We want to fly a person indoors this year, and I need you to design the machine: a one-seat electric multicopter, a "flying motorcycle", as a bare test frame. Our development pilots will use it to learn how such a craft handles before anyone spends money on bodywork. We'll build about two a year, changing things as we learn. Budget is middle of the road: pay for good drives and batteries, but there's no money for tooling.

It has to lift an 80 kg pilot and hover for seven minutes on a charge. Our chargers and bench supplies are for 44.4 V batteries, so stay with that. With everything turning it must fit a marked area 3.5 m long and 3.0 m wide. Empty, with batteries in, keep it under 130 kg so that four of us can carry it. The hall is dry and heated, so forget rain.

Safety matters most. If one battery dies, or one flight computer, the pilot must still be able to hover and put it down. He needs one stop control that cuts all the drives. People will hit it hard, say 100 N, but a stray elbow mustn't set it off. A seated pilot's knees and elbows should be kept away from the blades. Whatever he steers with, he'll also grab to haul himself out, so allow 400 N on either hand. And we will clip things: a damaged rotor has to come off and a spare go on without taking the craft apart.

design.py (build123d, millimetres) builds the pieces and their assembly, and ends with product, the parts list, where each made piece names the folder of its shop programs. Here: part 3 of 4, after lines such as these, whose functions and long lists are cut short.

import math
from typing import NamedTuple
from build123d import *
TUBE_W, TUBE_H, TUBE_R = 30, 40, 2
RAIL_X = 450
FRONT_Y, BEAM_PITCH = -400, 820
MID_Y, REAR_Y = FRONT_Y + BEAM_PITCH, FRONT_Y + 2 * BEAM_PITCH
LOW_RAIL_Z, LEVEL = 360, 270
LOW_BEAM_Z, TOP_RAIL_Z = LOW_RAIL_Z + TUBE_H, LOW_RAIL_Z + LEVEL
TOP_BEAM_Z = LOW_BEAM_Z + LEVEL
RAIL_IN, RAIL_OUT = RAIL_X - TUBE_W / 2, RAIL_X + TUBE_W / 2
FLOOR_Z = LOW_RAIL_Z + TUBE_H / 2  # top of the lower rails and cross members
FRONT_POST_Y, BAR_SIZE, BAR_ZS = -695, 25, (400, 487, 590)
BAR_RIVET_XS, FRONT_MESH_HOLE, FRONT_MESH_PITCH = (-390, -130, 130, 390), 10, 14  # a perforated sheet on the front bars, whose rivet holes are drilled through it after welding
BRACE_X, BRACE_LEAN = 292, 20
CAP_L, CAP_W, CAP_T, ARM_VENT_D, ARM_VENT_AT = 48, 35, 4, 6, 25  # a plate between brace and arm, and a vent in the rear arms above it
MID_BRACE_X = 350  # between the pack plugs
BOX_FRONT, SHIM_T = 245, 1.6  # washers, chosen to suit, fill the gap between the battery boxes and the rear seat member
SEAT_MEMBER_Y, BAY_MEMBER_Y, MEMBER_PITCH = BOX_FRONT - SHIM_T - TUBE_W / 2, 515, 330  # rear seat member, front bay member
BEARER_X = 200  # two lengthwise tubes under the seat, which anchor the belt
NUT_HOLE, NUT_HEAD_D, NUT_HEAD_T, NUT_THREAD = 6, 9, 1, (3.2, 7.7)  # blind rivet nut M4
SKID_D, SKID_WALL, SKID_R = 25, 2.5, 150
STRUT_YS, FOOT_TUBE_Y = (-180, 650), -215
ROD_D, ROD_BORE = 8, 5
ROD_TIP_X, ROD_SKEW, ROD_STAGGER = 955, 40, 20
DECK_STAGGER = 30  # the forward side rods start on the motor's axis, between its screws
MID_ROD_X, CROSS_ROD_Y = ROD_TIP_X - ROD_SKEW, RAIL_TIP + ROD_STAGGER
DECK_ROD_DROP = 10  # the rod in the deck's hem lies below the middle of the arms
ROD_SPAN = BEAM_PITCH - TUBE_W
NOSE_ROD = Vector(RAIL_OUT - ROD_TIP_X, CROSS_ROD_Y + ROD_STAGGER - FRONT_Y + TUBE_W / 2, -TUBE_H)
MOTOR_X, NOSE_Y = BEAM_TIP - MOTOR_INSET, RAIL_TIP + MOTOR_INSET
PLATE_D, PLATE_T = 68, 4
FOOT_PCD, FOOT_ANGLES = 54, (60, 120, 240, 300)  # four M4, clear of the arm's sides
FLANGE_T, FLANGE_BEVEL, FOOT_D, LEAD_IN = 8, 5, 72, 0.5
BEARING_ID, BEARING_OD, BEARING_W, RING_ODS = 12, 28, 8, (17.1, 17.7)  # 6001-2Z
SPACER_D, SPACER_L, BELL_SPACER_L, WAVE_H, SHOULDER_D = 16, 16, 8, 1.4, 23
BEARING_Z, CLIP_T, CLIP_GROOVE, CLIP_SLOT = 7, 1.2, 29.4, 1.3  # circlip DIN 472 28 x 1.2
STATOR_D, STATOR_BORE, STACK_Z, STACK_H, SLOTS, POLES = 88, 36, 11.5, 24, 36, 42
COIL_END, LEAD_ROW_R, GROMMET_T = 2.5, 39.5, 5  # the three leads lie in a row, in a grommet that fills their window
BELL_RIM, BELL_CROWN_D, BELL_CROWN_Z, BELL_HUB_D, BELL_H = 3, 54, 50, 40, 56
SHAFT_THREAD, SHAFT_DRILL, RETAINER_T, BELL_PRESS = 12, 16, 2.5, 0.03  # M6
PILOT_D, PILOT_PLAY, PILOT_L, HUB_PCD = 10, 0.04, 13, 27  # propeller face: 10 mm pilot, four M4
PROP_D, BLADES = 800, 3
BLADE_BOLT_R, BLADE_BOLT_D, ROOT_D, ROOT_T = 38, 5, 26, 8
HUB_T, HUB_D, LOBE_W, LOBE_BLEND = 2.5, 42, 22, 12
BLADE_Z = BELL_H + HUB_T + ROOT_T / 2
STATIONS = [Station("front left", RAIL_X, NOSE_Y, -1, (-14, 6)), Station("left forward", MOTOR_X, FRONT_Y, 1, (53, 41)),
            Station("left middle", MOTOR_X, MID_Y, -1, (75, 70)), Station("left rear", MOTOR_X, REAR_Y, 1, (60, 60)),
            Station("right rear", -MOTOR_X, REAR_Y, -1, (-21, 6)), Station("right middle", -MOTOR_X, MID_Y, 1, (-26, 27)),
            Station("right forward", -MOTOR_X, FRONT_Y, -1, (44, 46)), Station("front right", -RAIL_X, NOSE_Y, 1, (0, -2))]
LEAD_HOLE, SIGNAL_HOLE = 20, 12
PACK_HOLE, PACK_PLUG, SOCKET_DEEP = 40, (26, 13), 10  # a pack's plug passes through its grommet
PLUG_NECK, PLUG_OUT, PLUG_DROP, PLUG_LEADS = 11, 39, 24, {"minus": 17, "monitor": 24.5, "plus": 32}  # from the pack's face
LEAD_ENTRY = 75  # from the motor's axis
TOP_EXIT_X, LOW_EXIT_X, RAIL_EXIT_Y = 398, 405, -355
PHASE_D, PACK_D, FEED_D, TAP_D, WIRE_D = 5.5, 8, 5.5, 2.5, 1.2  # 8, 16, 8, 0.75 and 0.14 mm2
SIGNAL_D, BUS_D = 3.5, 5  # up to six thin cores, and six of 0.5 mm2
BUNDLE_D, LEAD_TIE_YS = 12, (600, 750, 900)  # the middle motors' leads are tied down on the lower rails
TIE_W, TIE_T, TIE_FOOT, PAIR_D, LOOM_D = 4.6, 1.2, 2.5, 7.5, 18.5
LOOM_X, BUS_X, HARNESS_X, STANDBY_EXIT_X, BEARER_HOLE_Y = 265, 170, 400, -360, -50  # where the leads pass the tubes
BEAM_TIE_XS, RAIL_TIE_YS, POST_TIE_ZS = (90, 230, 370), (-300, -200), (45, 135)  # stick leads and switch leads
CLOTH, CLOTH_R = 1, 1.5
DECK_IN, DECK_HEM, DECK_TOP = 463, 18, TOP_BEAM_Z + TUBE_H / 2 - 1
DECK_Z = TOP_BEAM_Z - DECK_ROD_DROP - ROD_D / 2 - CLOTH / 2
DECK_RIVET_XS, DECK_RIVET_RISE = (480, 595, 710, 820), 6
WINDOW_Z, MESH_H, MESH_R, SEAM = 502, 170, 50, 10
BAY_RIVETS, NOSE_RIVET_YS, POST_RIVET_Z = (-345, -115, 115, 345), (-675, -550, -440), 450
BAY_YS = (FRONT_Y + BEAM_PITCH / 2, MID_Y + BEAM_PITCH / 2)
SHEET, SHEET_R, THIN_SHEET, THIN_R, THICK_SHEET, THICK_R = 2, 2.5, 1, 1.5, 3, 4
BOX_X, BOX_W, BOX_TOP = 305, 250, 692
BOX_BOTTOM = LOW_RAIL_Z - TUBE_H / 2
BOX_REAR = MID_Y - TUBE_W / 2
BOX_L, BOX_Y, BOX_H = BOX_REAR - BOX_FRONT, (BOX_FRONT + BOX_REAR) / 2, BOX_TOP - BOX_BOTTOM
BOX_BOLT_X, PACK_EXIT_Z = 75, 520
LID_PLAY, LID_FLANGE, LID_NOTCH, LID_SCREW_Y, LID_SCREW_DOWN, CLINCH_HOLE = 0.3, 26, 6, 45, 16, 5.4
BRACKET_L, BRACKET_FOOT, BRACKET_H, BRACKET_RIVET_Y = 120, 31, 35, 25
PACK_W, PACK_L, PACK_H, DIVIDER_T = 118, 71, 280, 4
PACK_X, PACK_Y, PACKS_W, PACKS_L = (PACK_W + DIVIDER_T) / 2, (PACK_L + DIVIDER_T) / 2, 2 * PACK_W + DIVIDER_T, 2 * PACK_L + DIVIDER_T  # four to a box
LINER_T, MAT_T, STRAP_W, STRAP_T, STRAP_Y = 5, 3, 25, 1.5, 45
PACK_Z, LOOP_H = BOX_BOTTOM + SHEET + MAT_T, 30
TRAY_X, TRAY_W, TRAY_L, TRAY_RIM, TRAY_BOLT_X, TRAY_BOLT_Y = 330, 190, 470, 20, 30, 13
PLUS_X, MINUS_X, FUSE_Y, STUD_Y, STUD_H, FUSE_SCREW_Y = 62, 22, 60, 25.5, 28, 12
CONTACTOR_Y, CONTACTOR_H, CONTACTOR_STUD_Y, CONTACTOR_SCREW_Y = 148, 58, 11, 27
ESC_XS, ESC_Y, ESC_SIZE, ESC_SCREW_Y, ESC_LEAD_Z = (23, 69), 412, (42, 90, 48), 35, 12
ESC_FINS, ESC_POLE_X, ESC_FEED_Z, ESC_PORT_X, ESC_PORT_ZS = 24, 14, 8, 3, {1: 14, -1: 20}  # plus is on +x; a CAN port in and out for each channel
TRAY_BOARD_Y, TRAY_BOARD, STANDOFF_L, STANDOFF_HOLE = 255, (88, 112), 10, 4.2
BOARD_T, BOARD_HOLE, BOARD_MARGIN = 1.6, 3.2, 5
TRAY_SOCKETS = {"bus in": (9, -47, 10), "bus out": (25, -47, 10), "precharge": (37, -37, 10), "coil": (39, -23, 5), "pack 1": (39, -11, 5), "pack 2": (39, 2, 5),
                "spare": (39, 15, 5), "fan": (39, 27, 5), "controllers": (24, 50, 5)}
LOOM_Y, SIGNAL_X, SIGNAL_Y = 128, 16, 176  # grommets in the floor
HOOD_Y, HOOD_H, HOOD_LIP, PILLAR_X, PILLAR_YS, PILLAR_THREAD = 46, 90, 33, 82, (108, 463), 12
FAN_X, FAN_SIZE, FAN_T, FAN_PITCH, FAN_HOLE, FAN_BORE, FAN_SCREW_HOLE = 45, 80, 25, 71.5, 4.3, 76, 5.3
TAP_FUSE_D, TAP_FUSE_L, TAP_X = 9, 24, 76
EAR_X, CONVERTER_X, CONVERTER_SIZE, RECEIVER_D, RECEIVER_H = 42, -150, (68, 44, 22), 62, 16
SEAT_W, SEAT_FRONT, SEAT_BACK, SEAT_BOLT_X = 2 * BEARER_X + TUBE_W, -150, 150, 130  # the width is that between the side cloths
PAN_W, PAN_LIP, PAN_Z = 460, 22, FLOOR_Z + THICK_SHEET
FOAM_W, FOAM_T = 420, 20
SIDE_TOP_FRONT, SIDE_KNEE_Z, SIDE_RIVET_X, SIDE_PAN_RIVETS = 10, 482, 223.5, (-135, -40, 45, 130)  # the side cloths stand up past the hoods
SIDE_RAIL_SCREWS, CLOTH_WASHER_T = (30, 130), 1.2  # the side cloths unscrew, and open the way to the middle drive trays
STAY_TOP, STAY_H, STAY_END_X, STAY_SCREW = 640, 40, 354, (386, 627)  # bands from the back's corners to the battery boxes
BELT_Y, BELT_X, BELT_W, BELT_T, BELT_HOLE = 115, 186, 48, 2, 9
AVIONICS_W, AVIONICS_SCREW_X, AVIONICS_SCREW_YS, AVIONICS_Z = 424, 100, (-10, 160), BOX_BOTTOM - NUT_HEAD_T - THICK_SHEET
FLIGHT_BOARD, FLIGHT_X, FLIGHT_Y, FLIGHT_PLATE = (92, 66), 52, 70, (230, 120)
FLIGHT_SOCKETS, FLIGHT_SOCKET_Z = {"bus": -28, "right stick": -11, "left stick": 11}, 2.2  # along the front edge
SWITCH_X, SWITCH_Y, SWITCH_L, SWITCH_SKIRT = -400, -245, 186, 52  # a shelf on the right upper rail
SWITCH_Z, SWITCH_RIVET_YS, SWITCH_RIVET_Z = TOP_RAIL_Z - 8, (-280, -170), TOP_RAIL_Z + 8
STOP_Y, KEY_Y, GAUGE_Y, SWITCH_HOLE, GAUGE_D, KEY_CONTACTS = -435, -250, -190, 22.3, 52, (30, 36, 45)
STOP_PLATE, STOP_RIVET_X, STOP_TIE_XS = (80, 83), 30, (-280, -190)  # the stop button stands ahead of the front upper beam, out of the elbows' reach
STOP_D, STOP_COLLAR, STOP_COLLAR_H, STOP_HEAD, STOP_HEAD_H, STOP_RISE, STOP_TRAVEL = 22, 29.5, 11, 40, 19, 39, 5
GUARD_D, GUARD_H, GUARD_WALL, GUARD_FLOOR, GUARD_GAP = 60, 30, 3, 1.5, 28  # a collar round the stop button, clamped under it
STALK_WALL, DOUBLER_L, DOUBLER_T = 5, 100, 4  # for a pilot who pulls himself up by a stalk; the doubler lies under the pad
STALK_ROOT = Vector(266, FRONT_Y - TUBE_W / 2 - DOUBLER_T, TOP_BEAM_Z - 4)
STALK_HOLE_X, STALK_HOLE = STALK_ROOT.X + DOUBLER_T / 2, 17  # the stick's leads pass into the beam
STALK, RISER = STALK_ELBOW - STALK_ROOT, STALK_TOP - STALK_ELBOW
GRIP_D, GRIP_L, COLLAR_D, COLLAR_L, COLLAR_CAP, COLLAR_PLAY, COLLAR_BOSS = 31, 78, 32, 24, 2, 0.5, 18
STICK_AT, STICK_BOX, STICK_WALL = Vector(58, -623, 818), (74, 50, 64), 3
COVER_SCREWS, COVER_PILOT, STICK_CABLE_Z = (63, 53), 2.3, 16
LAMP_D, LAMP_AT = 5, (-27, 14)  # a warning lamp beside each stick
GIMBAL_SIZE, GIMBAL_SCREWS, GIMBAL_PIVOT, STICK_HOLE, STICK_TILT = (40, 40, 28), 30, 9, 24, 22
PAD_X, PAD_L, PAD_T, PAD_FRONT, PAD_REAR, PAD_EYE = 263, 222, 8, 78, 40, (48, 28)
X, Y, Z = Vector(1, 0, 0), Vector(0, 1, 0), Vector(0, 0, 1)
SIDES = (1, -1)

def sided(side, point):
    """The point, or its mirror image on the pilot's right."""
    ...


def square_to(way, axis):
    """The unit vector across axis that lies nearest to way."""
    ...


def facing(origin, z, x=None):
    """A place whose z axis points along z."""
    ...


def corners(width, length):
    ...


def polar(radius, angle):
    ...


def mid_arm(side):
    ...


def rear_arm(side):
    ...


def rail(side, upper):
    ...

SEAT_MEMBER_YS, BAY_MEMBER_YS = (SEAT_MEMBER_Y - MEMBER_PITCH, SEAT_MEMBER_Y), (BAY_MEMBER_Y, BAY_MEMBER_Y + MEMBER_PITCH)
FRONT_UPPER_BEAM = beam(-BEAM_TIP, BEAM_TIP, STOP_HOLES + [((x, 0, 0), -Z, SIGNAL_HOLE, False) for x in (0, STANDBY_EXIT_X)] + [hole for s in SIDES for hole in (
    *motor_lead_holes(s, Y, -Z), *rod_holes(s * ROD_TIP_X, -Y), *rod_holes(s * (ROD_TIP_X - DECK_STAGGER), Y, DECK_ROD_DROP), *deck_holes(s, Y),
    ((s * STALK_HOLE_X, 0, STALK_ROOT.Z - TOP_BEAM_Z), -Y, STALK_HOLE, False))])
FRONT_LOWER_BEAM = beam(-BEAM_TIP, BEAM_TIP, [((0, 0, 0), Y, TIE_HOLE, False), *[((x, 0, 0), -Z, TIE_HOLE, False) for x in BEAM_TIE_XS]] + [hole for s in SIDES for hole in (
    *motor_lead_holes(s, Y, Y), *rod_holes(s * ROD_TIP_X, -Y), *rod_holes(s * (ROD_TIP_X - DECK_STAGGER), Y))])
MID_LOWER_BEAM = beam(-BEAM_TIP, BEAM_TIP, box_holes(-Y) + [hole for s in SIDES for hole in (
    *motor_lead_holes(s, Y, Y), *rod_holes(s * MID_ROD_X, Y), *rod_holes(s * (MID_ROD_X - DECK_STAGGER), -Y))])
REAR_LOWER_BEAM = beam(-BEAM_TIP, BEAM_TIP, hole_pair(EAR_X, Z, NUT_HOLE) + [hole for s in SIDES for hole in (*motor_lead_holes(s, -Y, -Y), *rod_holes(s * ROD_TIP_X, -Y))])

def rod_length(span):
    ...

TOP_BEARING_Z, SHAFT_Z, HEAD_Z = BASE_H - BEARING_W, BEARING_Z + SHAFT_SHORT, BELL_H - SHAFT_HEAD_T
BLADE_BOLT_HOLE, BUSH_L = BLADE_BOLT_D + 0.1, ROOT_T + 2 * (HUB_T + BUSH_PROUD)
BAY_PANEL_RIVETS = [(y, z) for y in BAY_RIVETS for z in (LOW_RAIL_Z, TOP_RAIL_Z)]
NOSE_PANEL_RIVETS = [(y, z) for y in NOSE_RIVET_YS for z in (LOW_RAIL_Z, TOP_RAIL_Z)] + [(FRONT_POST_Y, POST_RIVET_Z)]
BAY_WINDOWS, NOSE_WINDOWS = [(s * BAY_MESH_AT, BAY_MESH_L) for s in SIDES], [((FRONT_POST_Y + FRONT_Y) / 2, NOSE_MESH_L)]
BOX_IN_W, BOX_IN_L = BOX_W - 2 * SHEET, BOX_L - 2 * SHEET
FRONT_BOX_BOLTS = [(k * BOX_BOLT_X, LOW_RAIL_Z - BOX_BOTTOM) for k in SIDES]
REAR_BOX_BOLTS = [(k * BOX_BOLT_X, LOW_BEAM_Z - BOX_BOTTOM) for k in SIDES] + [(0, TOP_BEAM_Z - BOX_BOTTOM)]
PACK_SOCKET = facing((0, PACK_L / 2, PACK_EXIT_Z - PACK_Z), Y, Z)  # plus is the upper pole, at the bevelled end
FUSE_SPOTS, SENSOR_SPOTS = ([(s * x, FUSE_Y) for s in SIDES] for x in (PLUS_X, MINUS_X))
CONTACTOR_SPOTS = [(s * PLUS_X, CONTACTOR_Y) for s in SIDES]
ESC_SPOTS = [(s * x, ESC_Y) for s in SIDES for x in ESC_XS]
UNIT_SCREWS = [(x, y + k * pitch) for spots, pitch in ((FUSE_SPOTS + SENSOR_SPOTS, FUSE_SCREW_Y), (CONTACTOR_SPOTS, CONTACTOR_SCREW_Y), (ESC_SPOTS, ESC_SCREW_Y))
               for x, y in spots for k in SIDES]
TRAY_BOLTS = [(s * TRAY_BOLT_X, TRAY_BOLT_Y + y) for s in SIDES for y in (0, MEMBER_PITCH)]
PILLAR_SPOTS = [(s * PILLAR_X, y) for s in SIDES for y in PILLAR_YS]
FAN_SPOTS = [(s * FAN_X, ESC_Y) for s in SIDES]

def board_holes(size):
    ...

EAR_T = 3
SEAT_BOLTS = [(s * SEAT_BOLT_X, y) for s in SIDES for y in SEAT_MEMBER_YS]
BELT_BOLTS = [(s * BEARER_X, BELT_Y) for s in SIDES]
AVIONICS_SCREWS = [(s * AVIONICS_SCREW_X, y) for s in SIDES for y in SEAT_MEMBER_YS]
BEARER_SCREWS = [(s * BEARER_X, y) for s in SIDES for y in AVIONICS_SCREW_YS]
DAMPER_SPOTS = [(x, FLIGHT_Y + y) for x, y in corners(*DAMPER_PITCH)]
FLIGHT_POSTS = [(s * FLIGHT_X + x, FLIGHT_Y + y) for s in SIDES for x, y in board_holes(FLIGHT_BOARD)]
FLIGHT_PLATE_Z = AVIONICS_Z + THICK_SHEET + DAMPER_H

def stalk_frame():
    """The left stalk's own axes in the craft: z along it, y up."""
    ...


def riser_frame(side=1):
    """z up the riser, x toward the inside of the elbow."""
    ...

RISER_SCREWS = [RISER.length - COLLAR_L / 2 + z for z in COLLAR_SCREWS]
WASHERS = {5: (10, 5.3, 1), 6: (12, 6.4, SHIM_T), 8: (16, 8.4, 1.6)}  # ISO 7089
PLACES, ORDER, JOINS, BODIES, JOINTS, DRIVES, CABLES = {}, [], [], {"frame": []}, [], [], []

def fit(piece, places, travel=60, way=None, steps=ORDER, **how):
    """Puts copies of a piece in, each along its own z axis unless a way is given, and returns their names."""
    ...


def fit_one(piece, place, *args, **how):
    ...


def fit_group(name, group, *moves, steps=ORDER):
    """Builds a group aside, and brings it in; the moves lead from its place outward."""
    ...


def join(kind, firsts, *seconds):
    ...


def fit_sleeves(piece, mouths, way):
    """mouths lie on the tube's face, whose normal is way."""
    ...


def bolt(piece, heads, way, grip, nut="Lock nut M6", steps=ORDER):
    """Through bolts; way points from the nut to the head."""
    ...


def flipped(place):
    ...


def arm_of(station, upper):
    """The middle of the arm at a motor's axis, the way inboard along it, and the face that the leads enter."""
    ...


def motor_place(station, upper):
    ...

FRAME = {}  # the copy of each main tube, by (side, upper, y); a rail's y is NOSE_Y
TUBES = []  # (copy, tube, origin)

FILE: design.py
def weld_frame():
    """TIG, with 4043 filler."""
    def lay(piece, tube, origin, keys=()):
        name = fit_one(piece, Pos(origin), 100)
        TUBES.append((name, tube, Vector(origin)))
        FRAME.update({key: name for key in keys})
        return name

    low_left = lay("Left lower rail", rail(1, False), (RAIL_X, 0, LOW_RAIL_Z), [(1, False, NOSE_Y)])
    beams = [lay("Front lower beam", FRONT_LOWER_BEAM, (0, FRONT_Y, LOW_BEAM_Z), [(s, False, FRONT_Y) for s in SIDES])]
    low_right = lay("Right lower rail", rail(-1, False), (-RAIL_X, 0, LOW_RAIL_Z), [(-1, False, NOSE_Y)])
    ORDER[-1]["from"] = [0, 0, -1]
    for piece, tube, y in (("Middle lower beam", MID_LOWER_BEAM, MID_Y), ("Rear lower beam", REAR_LOWER_BEAM, REAR_Y)):
        beams.append(lay(piece, tube, (0, y, LOW_BEAM_Z), [(s, False, y) for s in SIDES]))
    members = [fit_one(piece, Pos(0, y, LOW_RAIL_Z)) for piece, y in zip(("Front seat member", "Rear seat member"), SEAT_MEMBER_YS)]
    join("weld", fit("Seat bearer", [Pos(s * BEARER_X, 0, LOW_RAIL_Z) for s in SIDES]), *members)
    members += fit("Bay member", [Pos(0, y, LOW_RAIL_Z) for y in BAY_MEMBER_YS])
    join("weld", beams + members, low_left, low_right)
    front_posts = fit("Front upright", [Pos(s * RAIL_X, FRONT_POST_Y, FLOOR_Z) for s in SIDES])
    join("weld", front_posts, *fit("Front bar", [Pos(0, FRONT_POST_Y, z) for z in BAR_ZS], 60, -Y))
    for s, hand, front_post in zip(SIDES, ("Left", "Right"), front_posts):
        posts = fit("Upright", [Pos(s * RAIL_X, y, LOW_BEAM_Z + TUBE_H / 2) for y in (FRONT_Y, MID_Y, REAR_Y)])
        JOINS.extend([post, beam_copy, "weld"] for post, beam_copy in zip(posts, beams))
        FRAME["post", s] = posts[0]
        join("weld", [*posts, front_post], lay(f"{hand} upper rail", rail(s, True), (s * RAIL_X, 0, TOP_RAIL_Z), [(s, True, NOSE_Y)]))
        join("weld", front_post, FRAME[s, False, NOSE_Y])
        for piece, tube, x, y in ((f"{hand} middle arm", mid_arm(s), MID_BRACE_X, MID_Y), (f"{hand} rear arm", rear_arm(s), BRACE_X, REAR_Y)):
            arm = lay(piece, tube, (0, y, TOP_BEAM_Z), [(s, True, y)])
            lean = sided(s, Z.rotate(Axis.Y, BRACE_LEAN))
            join("weld", arm, FRAME[s, True, NOSE_Y])
            under = Vector(s * x, y, TOP_BEAM_Z - TUBE_H / 2 - CAP_T)
            cap = fit_one("Brace cap", Pos(under + Y * (CAP_W - TUBE_W) / 2 * (y == MID_Y)), 60, Y)  # flush where a battery box stands against it
            join("weld", cap, arm)
            join("weld", fit_one("Brace", facing(under, lean, s * X), 60, Y), cap, FRAME[s, False, y])
    front = lay("Front upper beam", FRONT_UPPER_BEAM, (0, FRONT_Y, TOP_BEAM_Z), [(s, True, FRONT_Y) for s in SIDES])
    join("weld", front, *[FRAME[s, True, NOSE_Y] for s in SIDES])
    for station in STATIONS:
        for upper in (True, False):
            join("weld", fit_one("Motor plate", motor_place(station, upper) * Pos(0, 0, -PLATE_T)), FRAME[math.copysign(1, station.x), upper, station.y])
    for s, hand in zip(SIDES, ("Left", "Right")):
        doubler = fit_one("Stalk doubler", facing((s * STALK_HOLE_X, FRONT_Y - TUBE_W / 2, TOP_BEAM_Z), -Y, X))
        stalk = fit_one(f"{hand} stalk", facing(sided(s, STALK_ROOT), sided(s, STALK), s * sided(s, stalk_frame().x_dir)))
        FRAME["riser", s] = fit_one("Stalk riser", Location(riser_frame(s)))
        join("weld", doubler, front, stalk)
        join("weld", stalk, FRAME["riser", s])
    gear = []
    skids = [fit_one("Skid", Pos(RAIL_X, 0, 0), 60, X, gear)]
    foot = fit_one("Foot tube", facing((-RAIL_X, FOOT_TUBE_Y, SKID_D / 2), Y, X), 60, -X, gear)
    skids.append(fit_one("Skid", Pos(-RAIL_X, 0, 0), 60, -X, gear))
    for s, skid in zip(SIDES, skids):
        struts = fit("Skid strut", [facing((s * RAIL_X, y, SKID_D / 2), Y, Z) for y in STRUT_YS], 60, Z, gear)
        join("weld", [foot, *struts], skid)
        join("weld", [skid, *struts], FRAME[s, False, NOSE_Y])
    fit_group("landing gear", gear, -100 * Z)


def close_tubes():
    for name, tube, origin in TUBES:
        axis = X if tube.axis == "X" else Y
        join("press", fit("Tube plug", [facing(origin + axis * at, axis * way, Z) for at, way in ((tube.start, -1), (tube.end, 1))], 30), name)
        for mouth, way, d, _ in tube.drillings():
            if d in (LEAD_HOLE, SIGNAL_HOLE):
                join("snap", fit("Lead grommet" if d == LEAD_HOLE else "Signal grommet", [facing(origin + mouth, -way)], 15), name)
    for n, s in enumerate(SIDES, 1):
        join("snap", fit("Lead grommet", [facing((s * BEARER_X + k * TUBE_W / 2, BEARER_HOLE_Y, LOW_RAIL_Z), k * X) for k in SIDES], 15), f"Seat bearer-{n}")


def tie_cables():
    def tie(piece, tube, spots, face, along):
        join("snap", fit(piece, [facing(spot, face, along.cross(face)) for spot in spots], 15), tube)

    for s, piece in zip(SIDES, ("Stick tie", "Harness tie")):
        tie("Lead tie", FRAME[s, False, NOSE_Y], [(s * RAIL_X, y, FLOOR_Z) for y in LEAD_TIE_YS], Z, Y)
        tie(piece, FRAME[s, False, NOSE_Y], [(s * RAIL_IN, y, LOW_RAIL_Z) for y in RAIL_TIE_YS], -s * X, Y)
        tie(piece, "Front seat member-1", [(s * HARNESS_X, SEAT_MEMBER_YS[0], BOX_BOTTOM)], -Z, Y)
    tie("Harness tie", FRAME["post", -1], [(-RAIL_X, FRONT_Y + TUBE_W / 2, FLOOR_Z + TUBE_H + z) for z in POST_TIE_ZS], Y, Z)
    tie("Stick tie", FRAME[1, False, FRONT_Y], [(0, FRONT_Y + TUBE_W / 2, LOW_BEAM_Z)], Y, Z)
    tie("Stick tie", FRAME[1, False, FRONT_Y], [(x, FRONT_Y, FLOOR_Z) for x in BEAM_TIE_XS], -Z, X)
    for y, tube in ((SEAT_MEMBER_Y, "Rear seat member-1"), (BAY_MEMBER_Y, "Bay member-1")):
        tie("Loom tie", tube, [(s * LOOM_X, y, BOX_BOTTOM) for s in SIDES], -Z, Y)
        tie("Bus tie", tube, [(TRAY_X, y, BOX_BOTTOM)], -Z, Y)
    tie("Bus tie", "Bay member-2", [(s * BUS_X, BAY_MEMBER_YS[1] - TUBE_W / 2, LOW_RAIL_Z) for s in SIDES], -Y, X)
    tie("Bus tie", FRAME[1, True, FRONT_Y], [(x, FRONT_Y, TOP_BEAM_Z - TUBE_H / 2) for x in STOP_TIE_XS], -Z, X)
    tie("Stick tie", "Bay member-2", [(LOOM_X, BAY_MEMBER_YS[1], BOX_BOTTOM)], -Z, Y)


def set_rivet_nuts(places, tube):
    join("stake", fit("Rivet nut", places, 20), tube)


def fit_rod(piece, ends, *moves):
    """ends: the piece, its foot and the normal of the arm's face, twice. The epoxy in the sockets cures once both screws are tight."""
    span = ends[1][1] - ends[0][1]
    way, group = span.normalized(), []
    rod = fit_one(piece, facing(ends[0][1] + way * (span.length - rod_length(span.length)) / 2, way), steps=group)
    for (end, foot, normal), inward in zip(ends, (way, -way)):
        join("glue", fit_one(end, facing(foot, inward, normal if end != "Cross rod end" else None), 40, -inward, group), rod)
        fit_sleeves("Rod sleeve", [foot], normal)
    fit_group(rod, group, *moves)
    for end, foot, normal in ends:
        fit("Rod screw, thread lock" if piece != "Nose rod" else "Nose rod screw, thread lock", [facing(foot - normal * TUBE_W, -normal)])


def brace_tips():
    for upper, beam_z, up in ((True, TOP_BEAM_Z, Z), (False, LOW_BEAM_Z, -Z)):
        half, drop = TUBE_W / 2, DECK_ROD_DROP * upper
        fit_rod("Cross rod", [("Cross rod end", Vector(s * RAIL_IN, CROSS_ROD_Y, beam_z - TUBE_H), -s * X) for s in SIDES], 60 * up)
        for s in SIDES:
            fit_rod("Side rod", [("Side rod end", Vector(s * ROD_TIP_X, REAR_Y - half, beam_z), -Y), ("Side rod end", Vector(s * MID_ROD_X, MID_Y + half, beam_z), Y)], 60 * up)
            fit_rod("Side rod", [("Side rod end", Vector(s * (MID_ROD_X - DECK_STAGGER), MID_Y - half, beam_z - drop), -Y),
                                 ("Side rod end", Vector(s * (ROD_TIP_X - DECK_STAGGER), FRONT_Y + half, beam_z - drop), Y)], 60 * up)
            start = Vector(ROD_TIP_X, FRONT_Y - half, beam_z)
            fit_rod("Nose rod", [("Beam rod end", sided(s, start), -Y), ("Rail rod end", sided(s, start + NOSE_ROD), s * X)], sided(s, (60, -60, 0)))


def fit_battery_boxes():
    for s in SIDES:
        at, group = Pos(s * BOX_X, BOX_Y, BOX_BOTTOM), []
        shell = fit_one("Battery shell", at, steps=group)
        join("press", fit("Clinch nut", [facing((s * STAY_SCREW[0], BOX_FRONT + SHEET, STAY_SCREW[1]), Y)], 15, steps=group), shell)
        tray = fit_one("Battery tray", at, BOX_L + 20, Y, group)
        join("weld", shell, tray)
        walls = (shell, "Front box bolt", FRONT_BOX_BOLTS, Y, BOX_FRONT, SHIM_T), (tray, "Rear box bolt", REAR_BOX_BOLTS, -Y, BOX_REAR, 0)
        for _, _, bolts, face, y, gap in walls:
            fit_sleeves("Box sleeve", [(s * BOX_X + x, y - gap, BOX_BOTTOM + z) for x, z in bolts], face)
        fit_group(f"battery box {s}", group, 400 * Z)
        fit("Shim", [facing((s * BOX_X + x, BOX_FRONT, BOX_BOTTOM + z), -Y) for x, z in FRONT_BOX_BOLTS], 40, -Z)
        for wall, piece, bolts, face, y, gap in walls:
            bolt(piece, [Vector(s * BOX_X + x, y, BOX_BOTTOM + z) + face * SHEET for x, z in bolts], face, SHEET + gap + TUBE_W)
            join("snap", fit("Pack grommet", [facing((s * BOX_X + k * PACK_X, y, PACK_EXIT_Z), -face) for k in SIDES], 15), wall)
        fit_one("Box bracket", facing((s * (BOX_X + BOX_W / 2), BOX_Y, TOP_RAIL_Z + TUBE_H / 2), Z, s * X))
        fit("Sheet rivet", [Pos(s * RAIL_X, BOX_Y + k * BRACKET_RIVET_Y, TOP_RAIL_Z + TUBE_H / 2 + SHEET) for k in SIDES], 20)


def load_battery_boxes():
    for n, s in enumerate(SIDES, 1):
        middle, floor = Vector(s * BOX_X, BOX_Y, BOX_BOTTOM), f"Battery tray-{n}"
        for face, wall in ((Y, f"Battery shell-{n}"), (-Y, floor)):
            join("glue", fit_one("Pack liner", facing(middle - face * BOX_IN_L / 2, face, Z.cross(face)), path=[list(face * 30), [0, 0, 400]]), wall)
        mat = fit_one("Pack mat", Pos(middle + Z * SHEET), BOX_H)
        join("glue", mat, floor)
        for piece, across in (("Long divider", -Y), ("Short divider", X)):
            join("glue", fit_one(piece, facing(Vector(middle.X, middle.Y, PACK_Z) - across * DIVIDER_T / 2, across, Z.cross(across)), 2 * BOX_H, Z), mat)
        for kx, ky in corners(2, 2):
            fit("Battery pack", [Pos(middle.X + kx * PACK_X, middle.Y + ky * PACK_Y, PACK_Z) * Rot(0, 0, 90 - 90 * ky)], BOX_H)
        join("tie", fit("Pack strap", [Pos(middle + Y * k * STRAP_Y) for k in SIDES], in_place="tied"), floor)  # drawn tight by a cam buckle
        group = []
        lid = fit_one("Battery lid", Pos(middle + Z * BOX_H), steps=group)
        spots = [(k * X, middle + Vector(0, ky * LID_SCREW_Y, BOX_H - LID_SCREW_DOWN)) for k in SIDES for ky in SIDES]
        join("press", fit("Clinch nut", [facing(at + out * (BOX_IN_W / 2 - LID_PLAY - SHEET), -out) for out, at in spots], 15, steps=group), lid)
        fit_group(f"battery lid {n}", group, 60 * Z)
        fit("Button screw, thread lock", [facing(at + out * (BOX_W / 2 + SHEET * (out.X == s)), out) for out, at in spots], 20)


def plug_in_packs():
    """Each pack is charged and balanced through the same socket, in its box or out of it."""
    for n, pack in enumerate(PLACES["Battery pack"], 1):
        join("snap", fit("Pack plug", [pack * PACK_SOCKET], SOCKET_DEEP + PLUG_NECK), f"Battery pack-{n}")


def tray_place(side, rear):
    y = BAY_MEMBER_Y - TRAY_BOLT_Y if rear else SEAT_MEMBER_Y + TRAY_BOLT_Y
    return Pos(side * TRAY_X, y, FLOOR_Z + SHEET) * Rot(0, 0, 0 if rear else 180)


TRAYS = [(s, rear) for rear in (False, True) for s in SIDES]


def tap_fuses(k):
    """Where the two fuses of a tray's half begin, and which way they point: at the main fuse's outlet, and at the contactor's."""
    return (Vector(k * TAP_X, FUSE_Y + STUD_Y, STUD_H + 7), Z), (Vector(k * TAP_X, CONTACTOR_Y + 24, CONTACTOR_H - 5), Y)

def fit_drive_trays():
    for s, rear in TRAYS:
        at, group = tray_place(s, rear), []
        tray = fit_one("Drive tray", at, steps=group)
        posts = [at * Pos(x, TRAY_BOARD_Y + y, -SHEET) for x, y in board_holes(TRAY_BOARD)]
        join("press", fit("Standoff", posts, 20, -Z, group), tray)
        join("snap", fit("Pack grommet", [at * Pos(0, LOOM_Y)], 15, steps=group) + fit("Lead grommet", [at * Pos(k * SIGNAL_X, SIGNAL_Y) for k in SIDES], 15, steps=group), tray)
        for piece, spots in (("Fuse holder", FUSE_SPOTS), ("Current sensor", SENSOR_SPOTS), ("Contactor", CONTACTOR_SPOTS), ("Speed controller", ESC_SPOTS),
                             ("Hood pillar", PILLAR_SPOTS)):
            fit(piece, [at * Pos(x, y) for x, y in spots], steps=group)
        fit("Button screw, thread lock", [flipped(at * Pos(x, y, -SHEET)) for x, y in UNIT_SCREWS + PILLAR_SPOTS], 20, steps=group)
        fit("Tray board", [at * Pos(0, TRAY_BOARD_Y, STANDOFF_L - SHEET)], steps=group)
        fit("Board screw, thread lock", [post * Pos(0, 0, STANDOFF_L + BOARD_T) for post in posts], 20, steps=group)
        fit_sleeves("Deck sleeve", [(at * Pos(x, y, -SHEET)).position for x, y in TRAY_BOLTS], Z)
        fit_group(tray, group, 400 * Z)
        bolt("Deck bolt", [(at * Pos(x, y)).position for x, y in TRAY_BOLTS], Z, SHEET + TUBE_H)
        fit("Tap fuse", [at * facing(start, way) for k in SIDES for start, way in tap_fuses(k)], 60, Z)
        group, top = [], at * Pos(0, 0, HOOD_H + THIN_SHEET)
        hood = fit_one("Tray hood", at, steps=group)
        fit("Fan", [at * Pos(x, y, HOOD_H) for x, y in FAN_SPOTS], 80, -Z, group)
        fit("Fan screw", [top * Pos(x + dx, y + dy) for x, y in FAN_SPOTS for dx, dy in corners(FAN_PITCH, FAN_PITCH)], 20, steps=group)
        fit_group(hood, group, 400 * Z)
        fit("Button screw, thread lock", [top * Pos(x, y) for x, y in PILLAR_SPOTS], 20)
    for piece, x, y, z, tube in (*[("Converter", CONVERTER_X, y, FLOOR_Z, f"Bay member-{n}") for n, y in enumerate(BAY_MEMBER_YS, 1)],
                                 ("Satellite receiver", 0, REAR_Y, LOW_BEAM_Z + TUBE_H / 2, "Rear lower beam-1")):
        nuts = [Pos(x + k * EAR_X, y, z) for k in SIDES]
        set_rivet_nuts(nuts, tube)
        fit(piece, [Pos(x, y, z + NUT_HEAD_T)])
        fit("Mount screw, nylon patch", [nut * Pos(0, 0, NUT_HEAD_T + EAR_T) for nut in nuts], 30)


def fit_avionics():
    for y, tube in zip(SEAT_MEMBER_YS, ("Front seat member-1", "Rear seat member-1")):
        set_rivet_nuts([facing((s * AVIONICS_SCREW_X, y, BOX_BOTTOM), -Z) for s in SIDES], tube)
    for n, s in enumerate(SIDES, 1):
        set_rivet_nuts([facing((s * BEARER_X, y, BOX_BOTTOM), -Z) for y in AVIONICS_SCREW_YS], f"Seat bearer-{n}")
    group, carried = [], []
    fit("Avionics tray", [Pos(0, 0, AVIONICS_Z)], steps=group)
    fit("Damper", [Pos(x, y, AVIONICS_Z + THICK_SHEET) for x, y in DAMPER_SPOTS], steps=group)
    fit("Damper screw, thread lock", [facing((x, y, AVIONICS_Z), -Z) for x, y in DAMPER_SPOTS], 20, steps=group)
    plate, posts = fit_one("Flight plate", Pos(0, 0, FLIGHT_PLATE_Z), steps=carried), [Pos(x, y, FLIGHT_PLATE_Z) for x, y in FLIGHT_POSTS]
    join("press", fit("Standoff", posts, 20, -Z, carried), plate)
    fit("Flight board", [Pos(s * FLIGHT_X, FLIGHT_Y, FLIGHT_PLATE_Z + STANDOFF_L) for s in SIDES], steps=carried)
    fit("Board screw, thread lock", [post * Pos(0, 0, STANDOFF_L + BOARD_T) for post in posts], 20, steps=carried)
    fit_group("flight boards", carried, 60 * Z, steps=group)
    fit("Board screw, thread lock", [Pos(x, y, FLIGHT_PLATE_Z + SHEET) for x, y in DAMPER_SPOTS], 20, steps=group)
    fit_group("avionics", group, -100 * Z)
    fit("Mount screw, nylon patch", [facing((x, y, AVIONICS_Z), -Z) for x, y in AVIONICS_SCREWS + BEARER_SCREWS], 20)


def fit_seat():
    group, at, hands = [], Pos(0, 0, PAN_Z), ("Left", "Right")
    pan = fit_one("Seat pan", at, steps=group)
    sides = [fit_one(f"{hand} seat side", at, 40, steps=group) for hand in hands]
    fit("Seat rivet", [Pos(s * SIDE_RIVET_X, y, PAN_Z + CLOTH) for s in SIDES for y in SIDE_PAN_RIVETS], 20, steps=group)
    back = fit_one("Seat back", facing((0, SEAT_BACK + CLOTH, PAN_Z), -Y, X), 40, Y, group)
    join("sew", sides + [fit_one(f"{hand} back stay", Pos(), 40, Y, group) for hand in hands], back)
    fit_sleeves("Deck sleeve", [(x, y, FLOOR_Z) for x, y in SEAT_BOLTS], Z)
    fit_sleeves("Belt sleeve", [(x, y, FLOOR_Z) for x, y in BELT_BOLTS], Z)
    fit_group("seat", group, 400 * Z)
    bolt("Deck bolt", [(x, y, PAN_Z) for x, y in SEAT_BOLTS], Z, THICK_SHEET + TUBE_H)
    fit("Lap belt", [at * Pos(0, BELT_Y)])
    fit("Belt bolt", [Pos(x, y, PAN_Z + BELT_T) for x, y in BELT_BOLTS], 70)
    for piece, z in (("Belt washer", BOX_BOTTOM), ("Lock nut M8", BOX_BOTTOM - WASHERS[8][2])):
        fit(piece, [facing((x, y, z), -Z) for x, y in BELT_BOLTS], 20)
    for s in SIDES:
        nuts, stay = [facing((s * RAIL_IN, y, TOP_RAIL_Z), -s * X) for y in SIDE_RAIL_SCREWS], facing((s * STAY_SCREW[0], BOX_FRONT, STAY_SCREW[1]), -Y)
        set_rivet_nuts(nuts, FRAME[s, True, NOSE_Y])
        fit("Cloth washer", [nut * Pos(0, 0, NUT_HEAD_T) for nut in nuts] + [stay * Pos(0, 0, CLOTH)], 20)
        fit("Mount screw, nylon patch", [nut * Pos(0, 0, NUT_HEAD_T + CLOTH_WASHER_T) for nut in nuts], 20)
        fit("Stay screw, nylon patch", [stay * Pos(0, 0, CLOTH + CLOTH_WASHER_T)], 20)
    group = []
    layers = [fit_one("Seat foam", at * Pos(0, 0, k * FOAM_T), steps=group) for k in range(2)]
    join("glue", layers[1], layers[0], fit_one("Seat cover", at, steps=group))
    join("glue", layers[0], pan)  # self-adhesive hook-and-loop tape, so that the cushion lifts off the seat's bolts
    fit_group("cushion", group, Vector(0, -240, 0), Vector(0, 0, 20))


def fit_switches():
    group, after_rivets = [], []  # the guard would stand in the riveter's way
    fit("Switch panel", [Pos(SWITCH_X, SWITCH_Y, SWITCH_Z)], steps=group)
    plate = Pos(0, STOP_Y, TOP_BEAM_Z + TUBE_H / 2)
    stop = plate * Pos(0, 0, SHEET) * Rot(0, 0, 90)  # its leads come in from the pilot's right
    fit("Stop button guard", [stop], steps=after_rivets)
    for at, steps, body, actuator, behind, joint in (
            (stop * Pos(0, 0, GUARD_FLOOR), after_rivets, "Stop button body", "Stop button head", {"Stop button nut": -GUARD_FLOOR, "Stop button contacts": 0},
             {"name": "stop button", "type": "slide", "range": [-STOP_TRAVEL, 0]}),
            (Pos(SWITCH_X, KEY_Y, SWITCH_Z), group, "Key switch body", "Key switch key", {"Key switch contacts": 0}, {"name": "key switch", "type": "hinge", "range": [-90, 0]})):
        pair = [fit_one(piece, at, steps=None) for piece in (body, actuator)]
        steps.append({"put": pair, "from": list(Z), "travel": 70})
        for piece, z in behind.items():
            fit(piece, [at * Pos(0, 0, z)], 70, -Z, steps)
        BODIES[joint["name"]] = pair[1:]
        # The button is sprung out and latches in, and the key has a detent at each end
        JOINTS.append({**joint, "on": "frame", "moves": joint["name"], "at": list(at.position), "axis": list(Z), "holds_by": pair})
    fit("Battery gauge", [Pos(SWITCH_X, GAUGE_Y, SWITCH_Z)], steps=group)
    fit("Gauge ring", [flipped(Pos(SWITCH_X, GAUGE_Y, SWITCH_Z - SHEET))], steps=group)
    fit_group("switches", group, 80 * X)
    fit("Sheet rivet", [facing((SHEET - RAIL_IN, y, SWITCH_RIVET_Z), X) for y in SWITCH_RIVET_YS], 20)
    fit("Stop button plate", [plate])
    fit("Sheet rivet", [plate * Pos(s * STOP_RIVET_X, FRONT_Y - STOP_Y, SHEET) for s in SIDES], 20)
    ORDER.extend(after_rivets)


def lamp_spot(side):
    return sided(side, STICK_AT + Vector(LAMP_AT[0], STICK_BOX[1] / 2 - STICK_WALL - 1, LAMP_AT[1]))


def fit_controls():
    for s, hand in zip(SIDES, ("Left", "Right")):
        on_beam, riser, middle = Pos(s * PAD_X, FRONT_Y - DOUBLER_T / 2, TOP_BEAM_Z + TUBE_H / 2), Location(riser_frame(s)), sided(s, STICK_AT)
        join("glue", fit("Pad core", [on_beam]) + fit("Forearm pad", [on_beam], 100), FRAME[s, True, FRONT_Y])
        join("glue", fit("Stalk conduit", [riser], in_place="threaded"), FRAME["riser", s])
        join("glue", fit_one("Grip", riser * Pos(0, 0, RISER.length - COLLAR_L - GRIP_L), 120), FRAME["riser", s])
        group, back = [], facing(middle + Y * (STICK_BOX[1] / 2 - STICK_WALL), Y, X)
        housing = fit_one(f"{hand} stick housing", Pos(middle), steps=group)
        join("glue", fit("Warning lamp", [facing(lamp_spot(s), Y)], 60, -Y, group), housing)
        pair = [fit_one(piece, back, steps=None) for piece in ("Joystick body", "Joystick lever")]
        group.append({"put": pair, "from": list(-Y), "travel": 90})
        fit("Joystick screw, thread lock", [back * Pos(x, y, STICK_WALL) for x, y in corners(GIMBAL_SCREWS, GIMBAL_SCREWS)], 20, steps=group)
        front = facing(middle - Y * STICK_BOX[1] / 2, -Y, X)
        fit("Stick cover", [front], steps=group)
        fit("Cover screw", [front * Pos(x, y, SHEET) for x, y in corners(*COVER_SCREWS)], 20, steps=group)
        fit_group(f"{hand.lower()} stick", group, Plane(riser).z_dir * (COLLAR_L + 6))
        fit("Button screw, thread lock", [riser * facing((COLLAR_BOSS, 0, z), X) for z in RISER_SCREWS], 20)
        name = f"{hand.lower()} stick"
        BODIES[name] = pair[1:]
        JOINTS.append({"name": name, "type": "ball", "on": "frame", "moves": name, "at": list((back * Pos(0, 0, -GIMBAL_PIVOT)).position), "axis": list(Y),
                       "range": {"tilt": [-STICK_TILT, STICK_TILT], "lean": [-STICK_TILT, STICK_TILT]}, "holds_by": pair})


def fit_cloth():
    for s, hand in zip(SIDES, ("Left", "Right")):
        def wall(x, y):
            return facing((x - CLOTH / 2, y, 0), X, Y)
        outer, inner = s * (RAIL_OUT + CLOTH / 2), s * (RAIL_IN - CLOTH / 2)
        for piece, x, y, out, net, windows in (*[("Bay wall", outer, y, s, "Bay mesh", BAY_WINDOWS) for y in BAY_YS],
                                               ("Nose wall", outer, 0, s, "Nose mesh", NOSE_WINDOWS), ("Nose lining", inner, 0, -s, "Nose mesh", NOSE_WINDOWS)):
            group = []
            cloth = fit_one(piece, wall(x, y), steps=group)
            join("sew", fit(net, [wall(x - out * CLOTH, y + middle) * Pos(0, WINDOW_Z) for middle, _ in windows], 20, -out * X, group), cloth)
            fit_group(cloth, group, 40 * out * X)
        fit("Rail binding", [wall(inner, BAY_YS[1]) * Pos(0, TOP_RAIL_Z)], 20, -s * X)
        outside = NOSE_PANEL_RIVETS + [(middle + y, z) for middle in BAY_YS for y, z in BAY_PANEL_RIVETS]
        inside = NOSE_PANEL_RIVETS + [(BAY_YS[1] + y, TOP_RAIL_Z) for y in BAY_RIVETS]
        fit("Cloth rivet", [facing((s * (RAIL_OUT + CLOTH), y, z), s * X) for y, z in outside] + [facing((s * (RAIL_IN - CLOTH), y, z), -s * X) for y, z in inside], 20)
        fit(f"{hand} deck", [Pos(0, BAY_YS[0], DECK_Z)], path=[[s * (DECK_HEM + ROD_D), 0, 0], [0, 0, 60]])
        for k in SIDES:
            fit("Deck strip", [facing((0, BAY_YS[0] - k * (ROD_SPAN / 2 - CLOTH - SHEET / 2), DECK_Z), -s * Y, s * X) * Pos(0, 0, -SHEET / 2)], 20, k * Y)
        fit("Deck rivet", [facing((s * x, BAY_YS[0] - k * (ROD_SPAN / 2 - CLOTH - SHEET), TOP_BEAM_Z + DECK_RIVET_RISE), k * Y) for k in SIDES for x in DECK_RIVET_XS], 20)
    bar_face = FRONT_POST_Y + BAR_SIZE / 2
    fit("Front mesh", [facing((0, bar_face, 0), Y, -X)])
    fit("Cloth rivet", [facing((x, bar_face + THIN_SHEET, z), Y) for z in BAR_ZS for x in BAR_RIVET_XS], 20)


def fit_rotor(station, upper):
    """Builds one motor with its propeller on the bench, and screws it to its plate.

    The bell, with ring and shaft, is balanced to G 6.3 with putty between its spokes, and the whole rotor with tape on a blade.
    It comes off again as one unit: a spanner reaches its four screws under the rods.
    """
    name, spin = f"{station.name} {'upper' if upper else 'lower'} rotor", station.spin * (1 if upper else -1)
    at, angle = motor_place(station, upper), station.blades[not upper]
    way, inboard = Plane(at).z_dir, Plane(at).x_dir
    spun = facing(at.position, way, Vector(*polar(1, angle)))
    bell_steps, hub_steps, steps = [], [], []

    bell = fit_one("Motor bell", spun, steps=bell_steps)
    ring, shaft = fit_one("Magnet ring", spun, 40, -way, bell_steps), fit_one("Motor shaft", spun, 70, steps=bell_steps)
    join("glue", ring, bell)
    join("press", shaft, bell)

    moving = [bell, ring, shaft, fit_one("Hub plate", spun * Pos(0, 0, BELL_H), steps=hub_steps), fit_one("Hub spacer", spun * Pos(0, 0, BELL_H + HUB_T), steps=hub_steps)]
    roots = [Pos(at.position + way * BLADE_Z) * Rot(0, 0, angle + k * 360 / BLADES) * Pos(BLADE_BOLT_R, 0) for k in range(BLADES)]
    faces = [root.position + way * k * BUSH_L / 2 for k in SIDES for root in roots]
    outer, inner, washer = faces[:BLADES], faces[BLADES:], WASHERS[5][2]
    moving += fit("Blade bush", [facing(face, way) for face in inner], 30, steps=hub_steps)
    moving += fit("CCW blade" if spin > 0 else "CW blade", roots, 40, way, hub_steps)
    moving += fit("Hub plate", [spun * Pos(0, 0, BELL_H + HUB_T + ROOT_T)], steps=hub_steps)
    moving += fit("Blade washer", [facing(face, -way) for face in inner] + [facing(face, way) for face in outer], 15, steps=hub_steps)
    moving += fit("Blade bolt", [facing(face - way * washer, -way) for face in inner], 30, steps=hub_steps)
    moving += fit("Lock nut M5", [facing(face + way * washer, way) for face in outer], 15, steps=hub_steps)

    base = fit_one("Motor base", at, steps=steps)
    join("glue", fit("Motor grommet", [facing(at.position + way * (FLANGE_T - GROMMET_T), way, inboard + arm_of(station, upper)[2])], 20, steps=steps), base)
    for z, side, spacer in ((BEARING_Z, -way, "Bearing spacer"), (TOP_BEARING_Z, way, "Bell spacer")):
        rings = [fit_one(piece, at * Pos(0, 0, z), steps=None) for piece in ("Bearing outer ring", "Bearing inner ring")]
        steps.append({"put": rings, "from": list(side), "travel": 30})
        moving += [rings[1], fit_one(spacer, at * Pos(0, 0, z + BEARING_W), 30, steps=steps)]
        join("press", rings[1], shaft)
        if z == BEARING_Z:  # the other outer ring slides, on the wave washer
            join("glue", rings[0], base)
            fit("Circlip", [at * Pos(0, 0, BEARING_Z - CLIP_T)], 20, -way, steps)
            fit("Wave washer", [at * Pos(0, 0, TOP_BEARING_Z - WAVE_H)], 30, steps=steps)
    stator = fit_one("Motor stator", at, 40, steps=steps)
    join("glue", stator, base)
    fit_group(name + " bell", bell_steps, way * 70, steps=steps)
    moving += fit("Shaft retainer", [at * Pos(0, 0, BEARING_Z - RETAINER_T)], 20, -way, steps)
    moving += fit("Retainer screw, thread lock", [flipped(at * Pos(0, 0, BEARING_Z - RETAINER_T))], 20, steps=steps)
    fit_group(name + " propeller", hub_steps, way * 30, steps=steps)
    moving += fit("Hub screw, thread lock", [spun * Pos(*polar(HUB_PCD / 2, a), BELL_H + 2 * HUB_T + ROOT_T) for a in range(45, 360, 90)], 30, steps=steps)
    fit_group(name, steps, way * 3, inboard * -PROP_D / 2)
    fit("Motor screw, thread lock", [flipped(at * Pos(*polar(FOOT_PCD / 2, a), -PLATE_T)) for a in FOOT_ANGLES], 60)

    BODIES[name] = moving
    JOINTS.append({"name": name, "type": "hinge", "on": "frame", "moves": name, "at": list(at.position), "axis": [0, 0, spin]})
    DRIVES.append({"joint": name, "by": [stator, ring], "rated": 6.3, "peak": 8.3, "speed": 5200 * 6, "brake": False})


# ======================================================================== Cables

def course(points, radius):
    """Straight runs with round corners, as points with their direction and a line across that doesn't twist."""
    points = [Vector(p) for p in points]
    ways = [(b - a).normalized() for a, b in zip(points, points[1:])]
    across = Plane(facing(points[0], ways[0])).x_dir
    line = [(points[0], ways[0], across)]
    for corner, before, after in zip(points[1:], ways, ways[1:]):
        turn, pivot = before.get_angle(after), Axis((0, 0, 0), before.cross(after))
        start = corner - before * radius * math.tan(math.radians(turn / 2))
        centre = start + square_to(after, before) * radius
        line += [(centre + (start - centre).rotate(pivot, a), before.rotate(pivot, a), across.rotate(pivot, a)) for a in (0, turn)]
        across = line[-1][2]
    return line + [(points[-1], ways[-1], across)]


def bundle(points, d, cores, radius=None):
    """The lines of leads that run together; cores: their offsets from the middle."""
    line = course(points, radius or 3 * d + max(math.hypot(*core) for core in cores))
    return [[(at + side * u + way.cross(side) * v, way, side) for at, way, side in line] for u, v in cores]


def lay(line, d, finish="black rubber", before=(), after=()):
    """A cable along a line. before and after: the corners of its own way to the line and from it; the nearest is given by its distance, straight on."""
    (start, first, _), (end, last, _) = line[0], line[-1]
    if before:
        line = course([*before[:-1], start - first * before[-1], start], 3 * d) + line
    if after:
        line = line + course([end, end + last * after[0], *after[1:]], 3 * d)
    line = [now for now, earlier in zip(line, [None, *line]) if earlier is None or (now[0] - earlier[0]).length > 0.5]
    CABLES.append({"d": d, "finish": finish, "through": [["frame", [round(c, 2) for c in at], [round(c, 4) for c in way]] for at, way, _ in line]})


def run(points, d, finish="black rubber"):
    lay(course(points, 3 * d), d, finish)


def twin(points):
    """A red and a black wire, side by side."""
    for line, finish in zip(bundle(points, WIRE_D, [(k * WIRE_D / 2, 0) for k in SIDES]), ("red rubber", "black rubber")):
        lay(line, WIRE_D, finish)


GREY, PALE = "dark grey rubber", "light grey rubber"
CHANNELS = A, B = SIDES  # a channel has the half of each tray board on its own side of x
PAIR = [(k * (SIGNAL_D / 2 + 0.05), 0) for k in SIDES]


def on_tray(tray, x, y, z):
    """In the tray's own axes, which are never mirrored."""
    return (tray_place(*tray) * Pos(x, y, z)).position


def socket(tray, name, half, height):
    """A socket on a tray board, and the corner above it."""
    x, y, z = TRAY_SOCKETS[name]
    return [on_tray(tray, half * x, TRAY_BOARD_Y + y, level) for level in (STANDOFF_L - SHEET + BOARD_T + z, height)]


def through_floor(tray, name, channel, z=LOW_RAIL_Z):
    """From a socket down through its channel's grommet, to a corner at the level z."""
    dx, dy, height = {"bus in": (-2.7, 1.5, 45), "bus out": (2.7, 1.5, 45), "spare": (0, -3.5, 58)}[name]
    over = on_tray(tray, channel * (SIGNAL_X + dx), SIGNAL_Y + dy, height)
    return [*socket(tray, name, channel, height), over, Vector(over.X, over.Y, z)]


def wire_motor(station, upper):
    s, rear = math.copysign(1, station.x), station.y > FRONT_Y
    middle, inboard, entry = arm_of(station, upper)
    at = motor_place(station, upper)
    way, out = Plane(at).z_dir, (inboard + entry).normalized()
    window, inside, row = at.position + out * LEAD_ROW_R, middle + inboard * LEAD_ENTRY, way.cross(out)
    points = [window + way * (STACK_Z - COIL_END), window - way * 17, inside + entry * 50, inside - entry * 2]
    low, x = FLOOR_Z + SHEET + ESC_LEAD_Z, TRAY_X + (-1 if upper else 1) * ESC_XS[station.y in (NOSE_Y, MID_Y)]
    end = Vector(s * x, on_tray((s, rear), 0, ESC_Y + ESC_SIZE[1] / 2, 0).Y, low)
    hang = [(TOP_EXIT_X, station.y, TOP_BEAM_Z), (TOP_EXIT_X, station.y, 590), (RAIL_IN - 12, station.y, 510)]  # the loop beside an upright
    inner, outer, tied = RAIL_X - BUNDLE_D / 2, RAIL_X + BUNDLE_D / 2, FLOOR_Z + TIE_FOOT + BUNDLE_D / 2
    rest = {(NOSE_Y, True): [(RAIL_X, RAIL_EXIT_Y, TOP_RAIL_Z), (RAIL_X, RAIL_EXIT_Y, 440), (x, -315, 415), (x, -265, low)],
            (NOSE_Y, False): [(RAIL_X, RAIL_EXIT_Y, LOW_RAIL_Z), (RAIL_X, RAIL_EXIT_Y, 415), (x, -275, low)],
            (FRONT_Y, True): [*hang, (RAIL_IN - 12, FRONT_Y, 440), (x, -345, 400), (x, -265, low)],
            (FRONT_Y, False): [(LOW_EXIT_X, FRONT_Y - 2, LOW_BEAM_Z), (LOW_EXIT_X, -355, LOW_BEAM_Z), (x, -265, low)],
            (MID_Y, True): [*hang, (RAIL_IN - 12, MID_Y, 440), (RAIL_IN - 8, 470, 425), (outer, 515, 420), (outer, 565, tied), (outer, 990, tied), (outer, 1060, 425), (x, 1060, 410), (x, 1000, low)],
            (MID_Y, False): [(LOW_EXIT_X, MID_Y - 2, LOW_BEAM_Z), (LOW_EXIT_X, 458, LOW_BEAM_Z), (inner, 485, tied), (inner, 980, tied), (inner, 1030, 405), (x, 1030, 402), (x, 990, low)],
            (REAR_Y, True): [*hang, (RAIL_IN - 12, REAR_Y, 440), (x, 1150, low)],
            (REAR_Y, False): [(LOW_EXIT_X, REAR_Y + 2, LOW_BEAM_Z), (LOW_EXIT_X, 1190, LOW_BEAM_Z), (x, 1100, low)]}[station.y, upper]
    leads = bundle(points + [sided(s, p) for p in rest] + [end], PHASE_D, [polar(PHASE_D / math.sqrt(3), a) for a in (90, 210, 330)])
    for n, lead in enumerate(sorted(leads, key=lambda line: line[0][0].dot(row)), -1):  # in a row as far as the grommet's mouth
        lay([(window + row * n * PHASE_D + way * z, -way, row) for z in (STACK_Z - COIL_END, 0)] + lead[2:], PHASE_D)


def to_controller(tray, half, far, pole):
    """From beside the board to a controller's terminal: the outer controller of a half, or the inner one, which a far pack feeds."""
    x, inlet = half * ESC_XS[not far] + pole * ESC_POLE_X, ESC_Y - ESC_SIZE[1] / 2
    n = 2 * (not far) + (pole == half)
    lane = half * (TRAY_BOARD[0] / 2 + 6 * (n + 1))
    return [on_tray(tray, *p, ESC_FEED_Z) for p in ((lane, 225), (lane, 320 + 2 * n), (x, 348), (x, inlet))]


def wire_tray(tray):
    def at(*place):
        return on_tray(tray, *place)

    def patch(name, half, height, *rest, d=SIGNAL_D):
        run([*socket(tray, name, half, height), *rest], d, GREY)

    inlet, load = ESC_Y - ESC_SIZE[1] / 2, CONTACTOR_Y + CONTACTOR_STUD_Y
    for k, name in zip(SIDES, ("pack 1", "pack 2")):
        studs = {"plus": at(k * PLUS_X, FUSE_Y - STUD_Y, STUD_H), "minus": at(k * MINUS_X, FUSE_Y - STUD_Y, STUD_H)}
        plug = min(PLACES["Pack plug"], key=lambda place: (place.position - studs["plus"]).length)
        exits = {lead: (plug * Pos(-PLUG_DROP, 0, z)).position for lead, z in PLUG_LEADS.items()}
        for pole, stud in studs.items():  # taken from the plug's own poles, so alike on all eight packs
            run([exits[pole], exits[pole] - Z * 22, stud + Z * 26, stud], PACK_D, "red rubber" if pole == "plus" else "black rubber")
        patch(name, A, 66, at(k * 3, FUSE_Y + 30, 66), at(k * 3, FUSE_Y, 20), at(k * 3, 20, 20), exits["monitor"] - Z * 45, exits["monitor"])
        patch(name, B, 72, at(k * MINUS_X, FUSE_Y, 72), at(k * MINUS_X, FUSE_Y, STUD_H))
        link, arch = [at(k * PLUS_X, FUSE_Y + STUD_Y, STUD_H), at(k * PLUS_X, CONTACTOR_Y - CONTACTOR_STUD_Y, CONTACTOR_H)], CONTACTOR_H + 3 * PACK_D + 1
        run([link[0], link[0] + Z * (arch - STUD_H), link[1] + Z * (arch - CONTACTOR_H), link[1]], PACK_D, "red rubber")
        run([at(k * PLUS_X, load + 4, CONTACTOR_H - 5), at(k * PLUS_X, 185, CONTACTOR_H - 5), *to_controller(tray, k, False, 1)], FEED_D)
        run([at(k * (MINUS_X + 2), FUSE_Y + STUD_Y + 3, STUD_H - 2), at(k * 35, 115, STUD_H - 2), at(k * 35, 170, STUD_H - 2), *to_controller(tray, k, False, -1)], FEED_D)
        (first, up), (second, on) = tap_fuses(k)
        patch("precharge", k, 69, at(first.X, first.Y + 25, 69), at(*(first + up * (TAP_FUSE_L + 10))), at(*(first - up * 9)), at(k * (PLUS_X + 3), first.Y, first.Z - 9), d=TAP_D)
        patch("precharge", k, second.Z, at(*(second + on * (TAP_FUSE_L + 16))), at(*(second - on * 9)), at(k * (PLUS_X + 4), load, second.Z), d=TAP_D)
        patch("coil", k, 34, at(k * 52, 195, 40), at(k * 52, CONTACTOR_Y + 17, 40))
        twin([*socket(tray, "fan", k, 76), at(k * FAN_X, ESC_Y - FAN_SIZE, 76), at(k * FAN_X, ESC_Y - FAN_SIZE / 2, 76)])
        ports, z = [k * x for x in (*ESC_XS[::-1], *[-x for x in ESC_XS])], ESC_PORT_ZS[k]
        patch("controllers", k, 42, at(ports[0] + k * ESC_PORT_X, inlet - 16, z), at(ports[0] + k * ESC_PORT_X, inlet, z))
        for start, end in zip(ports, ports[1:]):  # on from controller to controller
            start, end = start - k * ESC_PORT_X, end + k * ESC_PORT_X
            run([at(start, inlet, z), at(start, inlet - 12, z), at(end, inlet - 12, z), at(end, inlet, z)], SIGNAL_D, GREY)


def wire_loom(s):
    """Between a middle tray and the rear tray across the craft: each pack feeds the inner controller on the far tray's other half."""
    ends, z = [(s, False), (-s, True)], BOX_BOTTOM - TIE_FOOT - LOOM_D / 2
    tops = [on_tray(tray, 0, LOOM_Y, 6) for tray in ends]
    feet = [Vector(top.X, top.Y, z) for top in tops]
    cross = (0, (SEAT_MEMBER_Y + BAY_MEMBER_Y) / 2, z - (LOOM_D + 4 if s > 0 else 2))
    points = [tops[0], feet[0], *[(s * LOOM_X, SEAT_MEMBER_Y + dy, z) for dy in (-35, 35)], cross, *[(-s * LOOM_X, BAY_MEMBER_Y + dy, z) for dy in (-35, 35)], feet[1], tops[1]]
    lines = iter(bundle(points, FEED_D, [(0, 0)] + [polar((LOOM_D - FEED_D) / 2, 360 * n / 7) for n in range(7)]))
    for source, sink in (ends, ends[::-1]):
        for k in SIDES:
            for pole in SIDES:
                line = next(lines)
                if sink == ends[0]:
                    line = [(at, -way, side) for at, way, side in line[::-1]]
                load, height = CONTACTOR_Y + CONTACTOR_STUD_Y, CONTACTOR_H - 5 if pole > 0 else STUD_H - 2
                stud = [(k * (PLUS_X - 4), load + 1, height), (k * 36, load + 1, height)] if pole > 0 else [(k * (MINUS_X - 2), FUSE_Y + STUD_Y + 3, height)]
                over = 38 + 3 * pole
                lay(line, FEED_D, before=[*[on_tray(source, *p) for p in stud], height - 6],
                    after=[over - 6, on_tray(sink, -k * 33, 168, over), *to_controller(sink, -k, True, pole)])


def flight_socket(channel, name):
    """The corner in front of a flight board's socket, and the socket."""
    x, z = channel * FLIGHT_X + FLIGHT_SOCKETS[name], FLIGHT_PLATE_Z + STANDOFF_L + BOARD_T + FLIGHT_SOCKET_Z
    return [Vector(x, FLIGHT_Y - FLIGHT_BOARD[1] / 2 - dy, z) for dy in (30, 0)]


def through_bearer(side, dy, dz):
    return [Vector(side * (BEARER_X + k * 35), BEARER_HOLE_Y + dy, LOW_RAIL_Z + dz) for k in SIDES]


def to_flight_board(channel, name):
    """From outside its bearer to a socket of a channel's flight board, with a bow that leaves the dampers free."""
    dy, dz = {"bus": (0, -4.2), "left stick": (3.7, -2.2), "right stick": (-3.7, -2.2)}[name]
    way = flight_socket(channel, name)
    return [*through_bearer(channel, dy, dz), Vector(way[0].X + channel * 25, BEARER_HOLE_Y + 12 + dy, LOW_RAIL_Z + dz), *way]
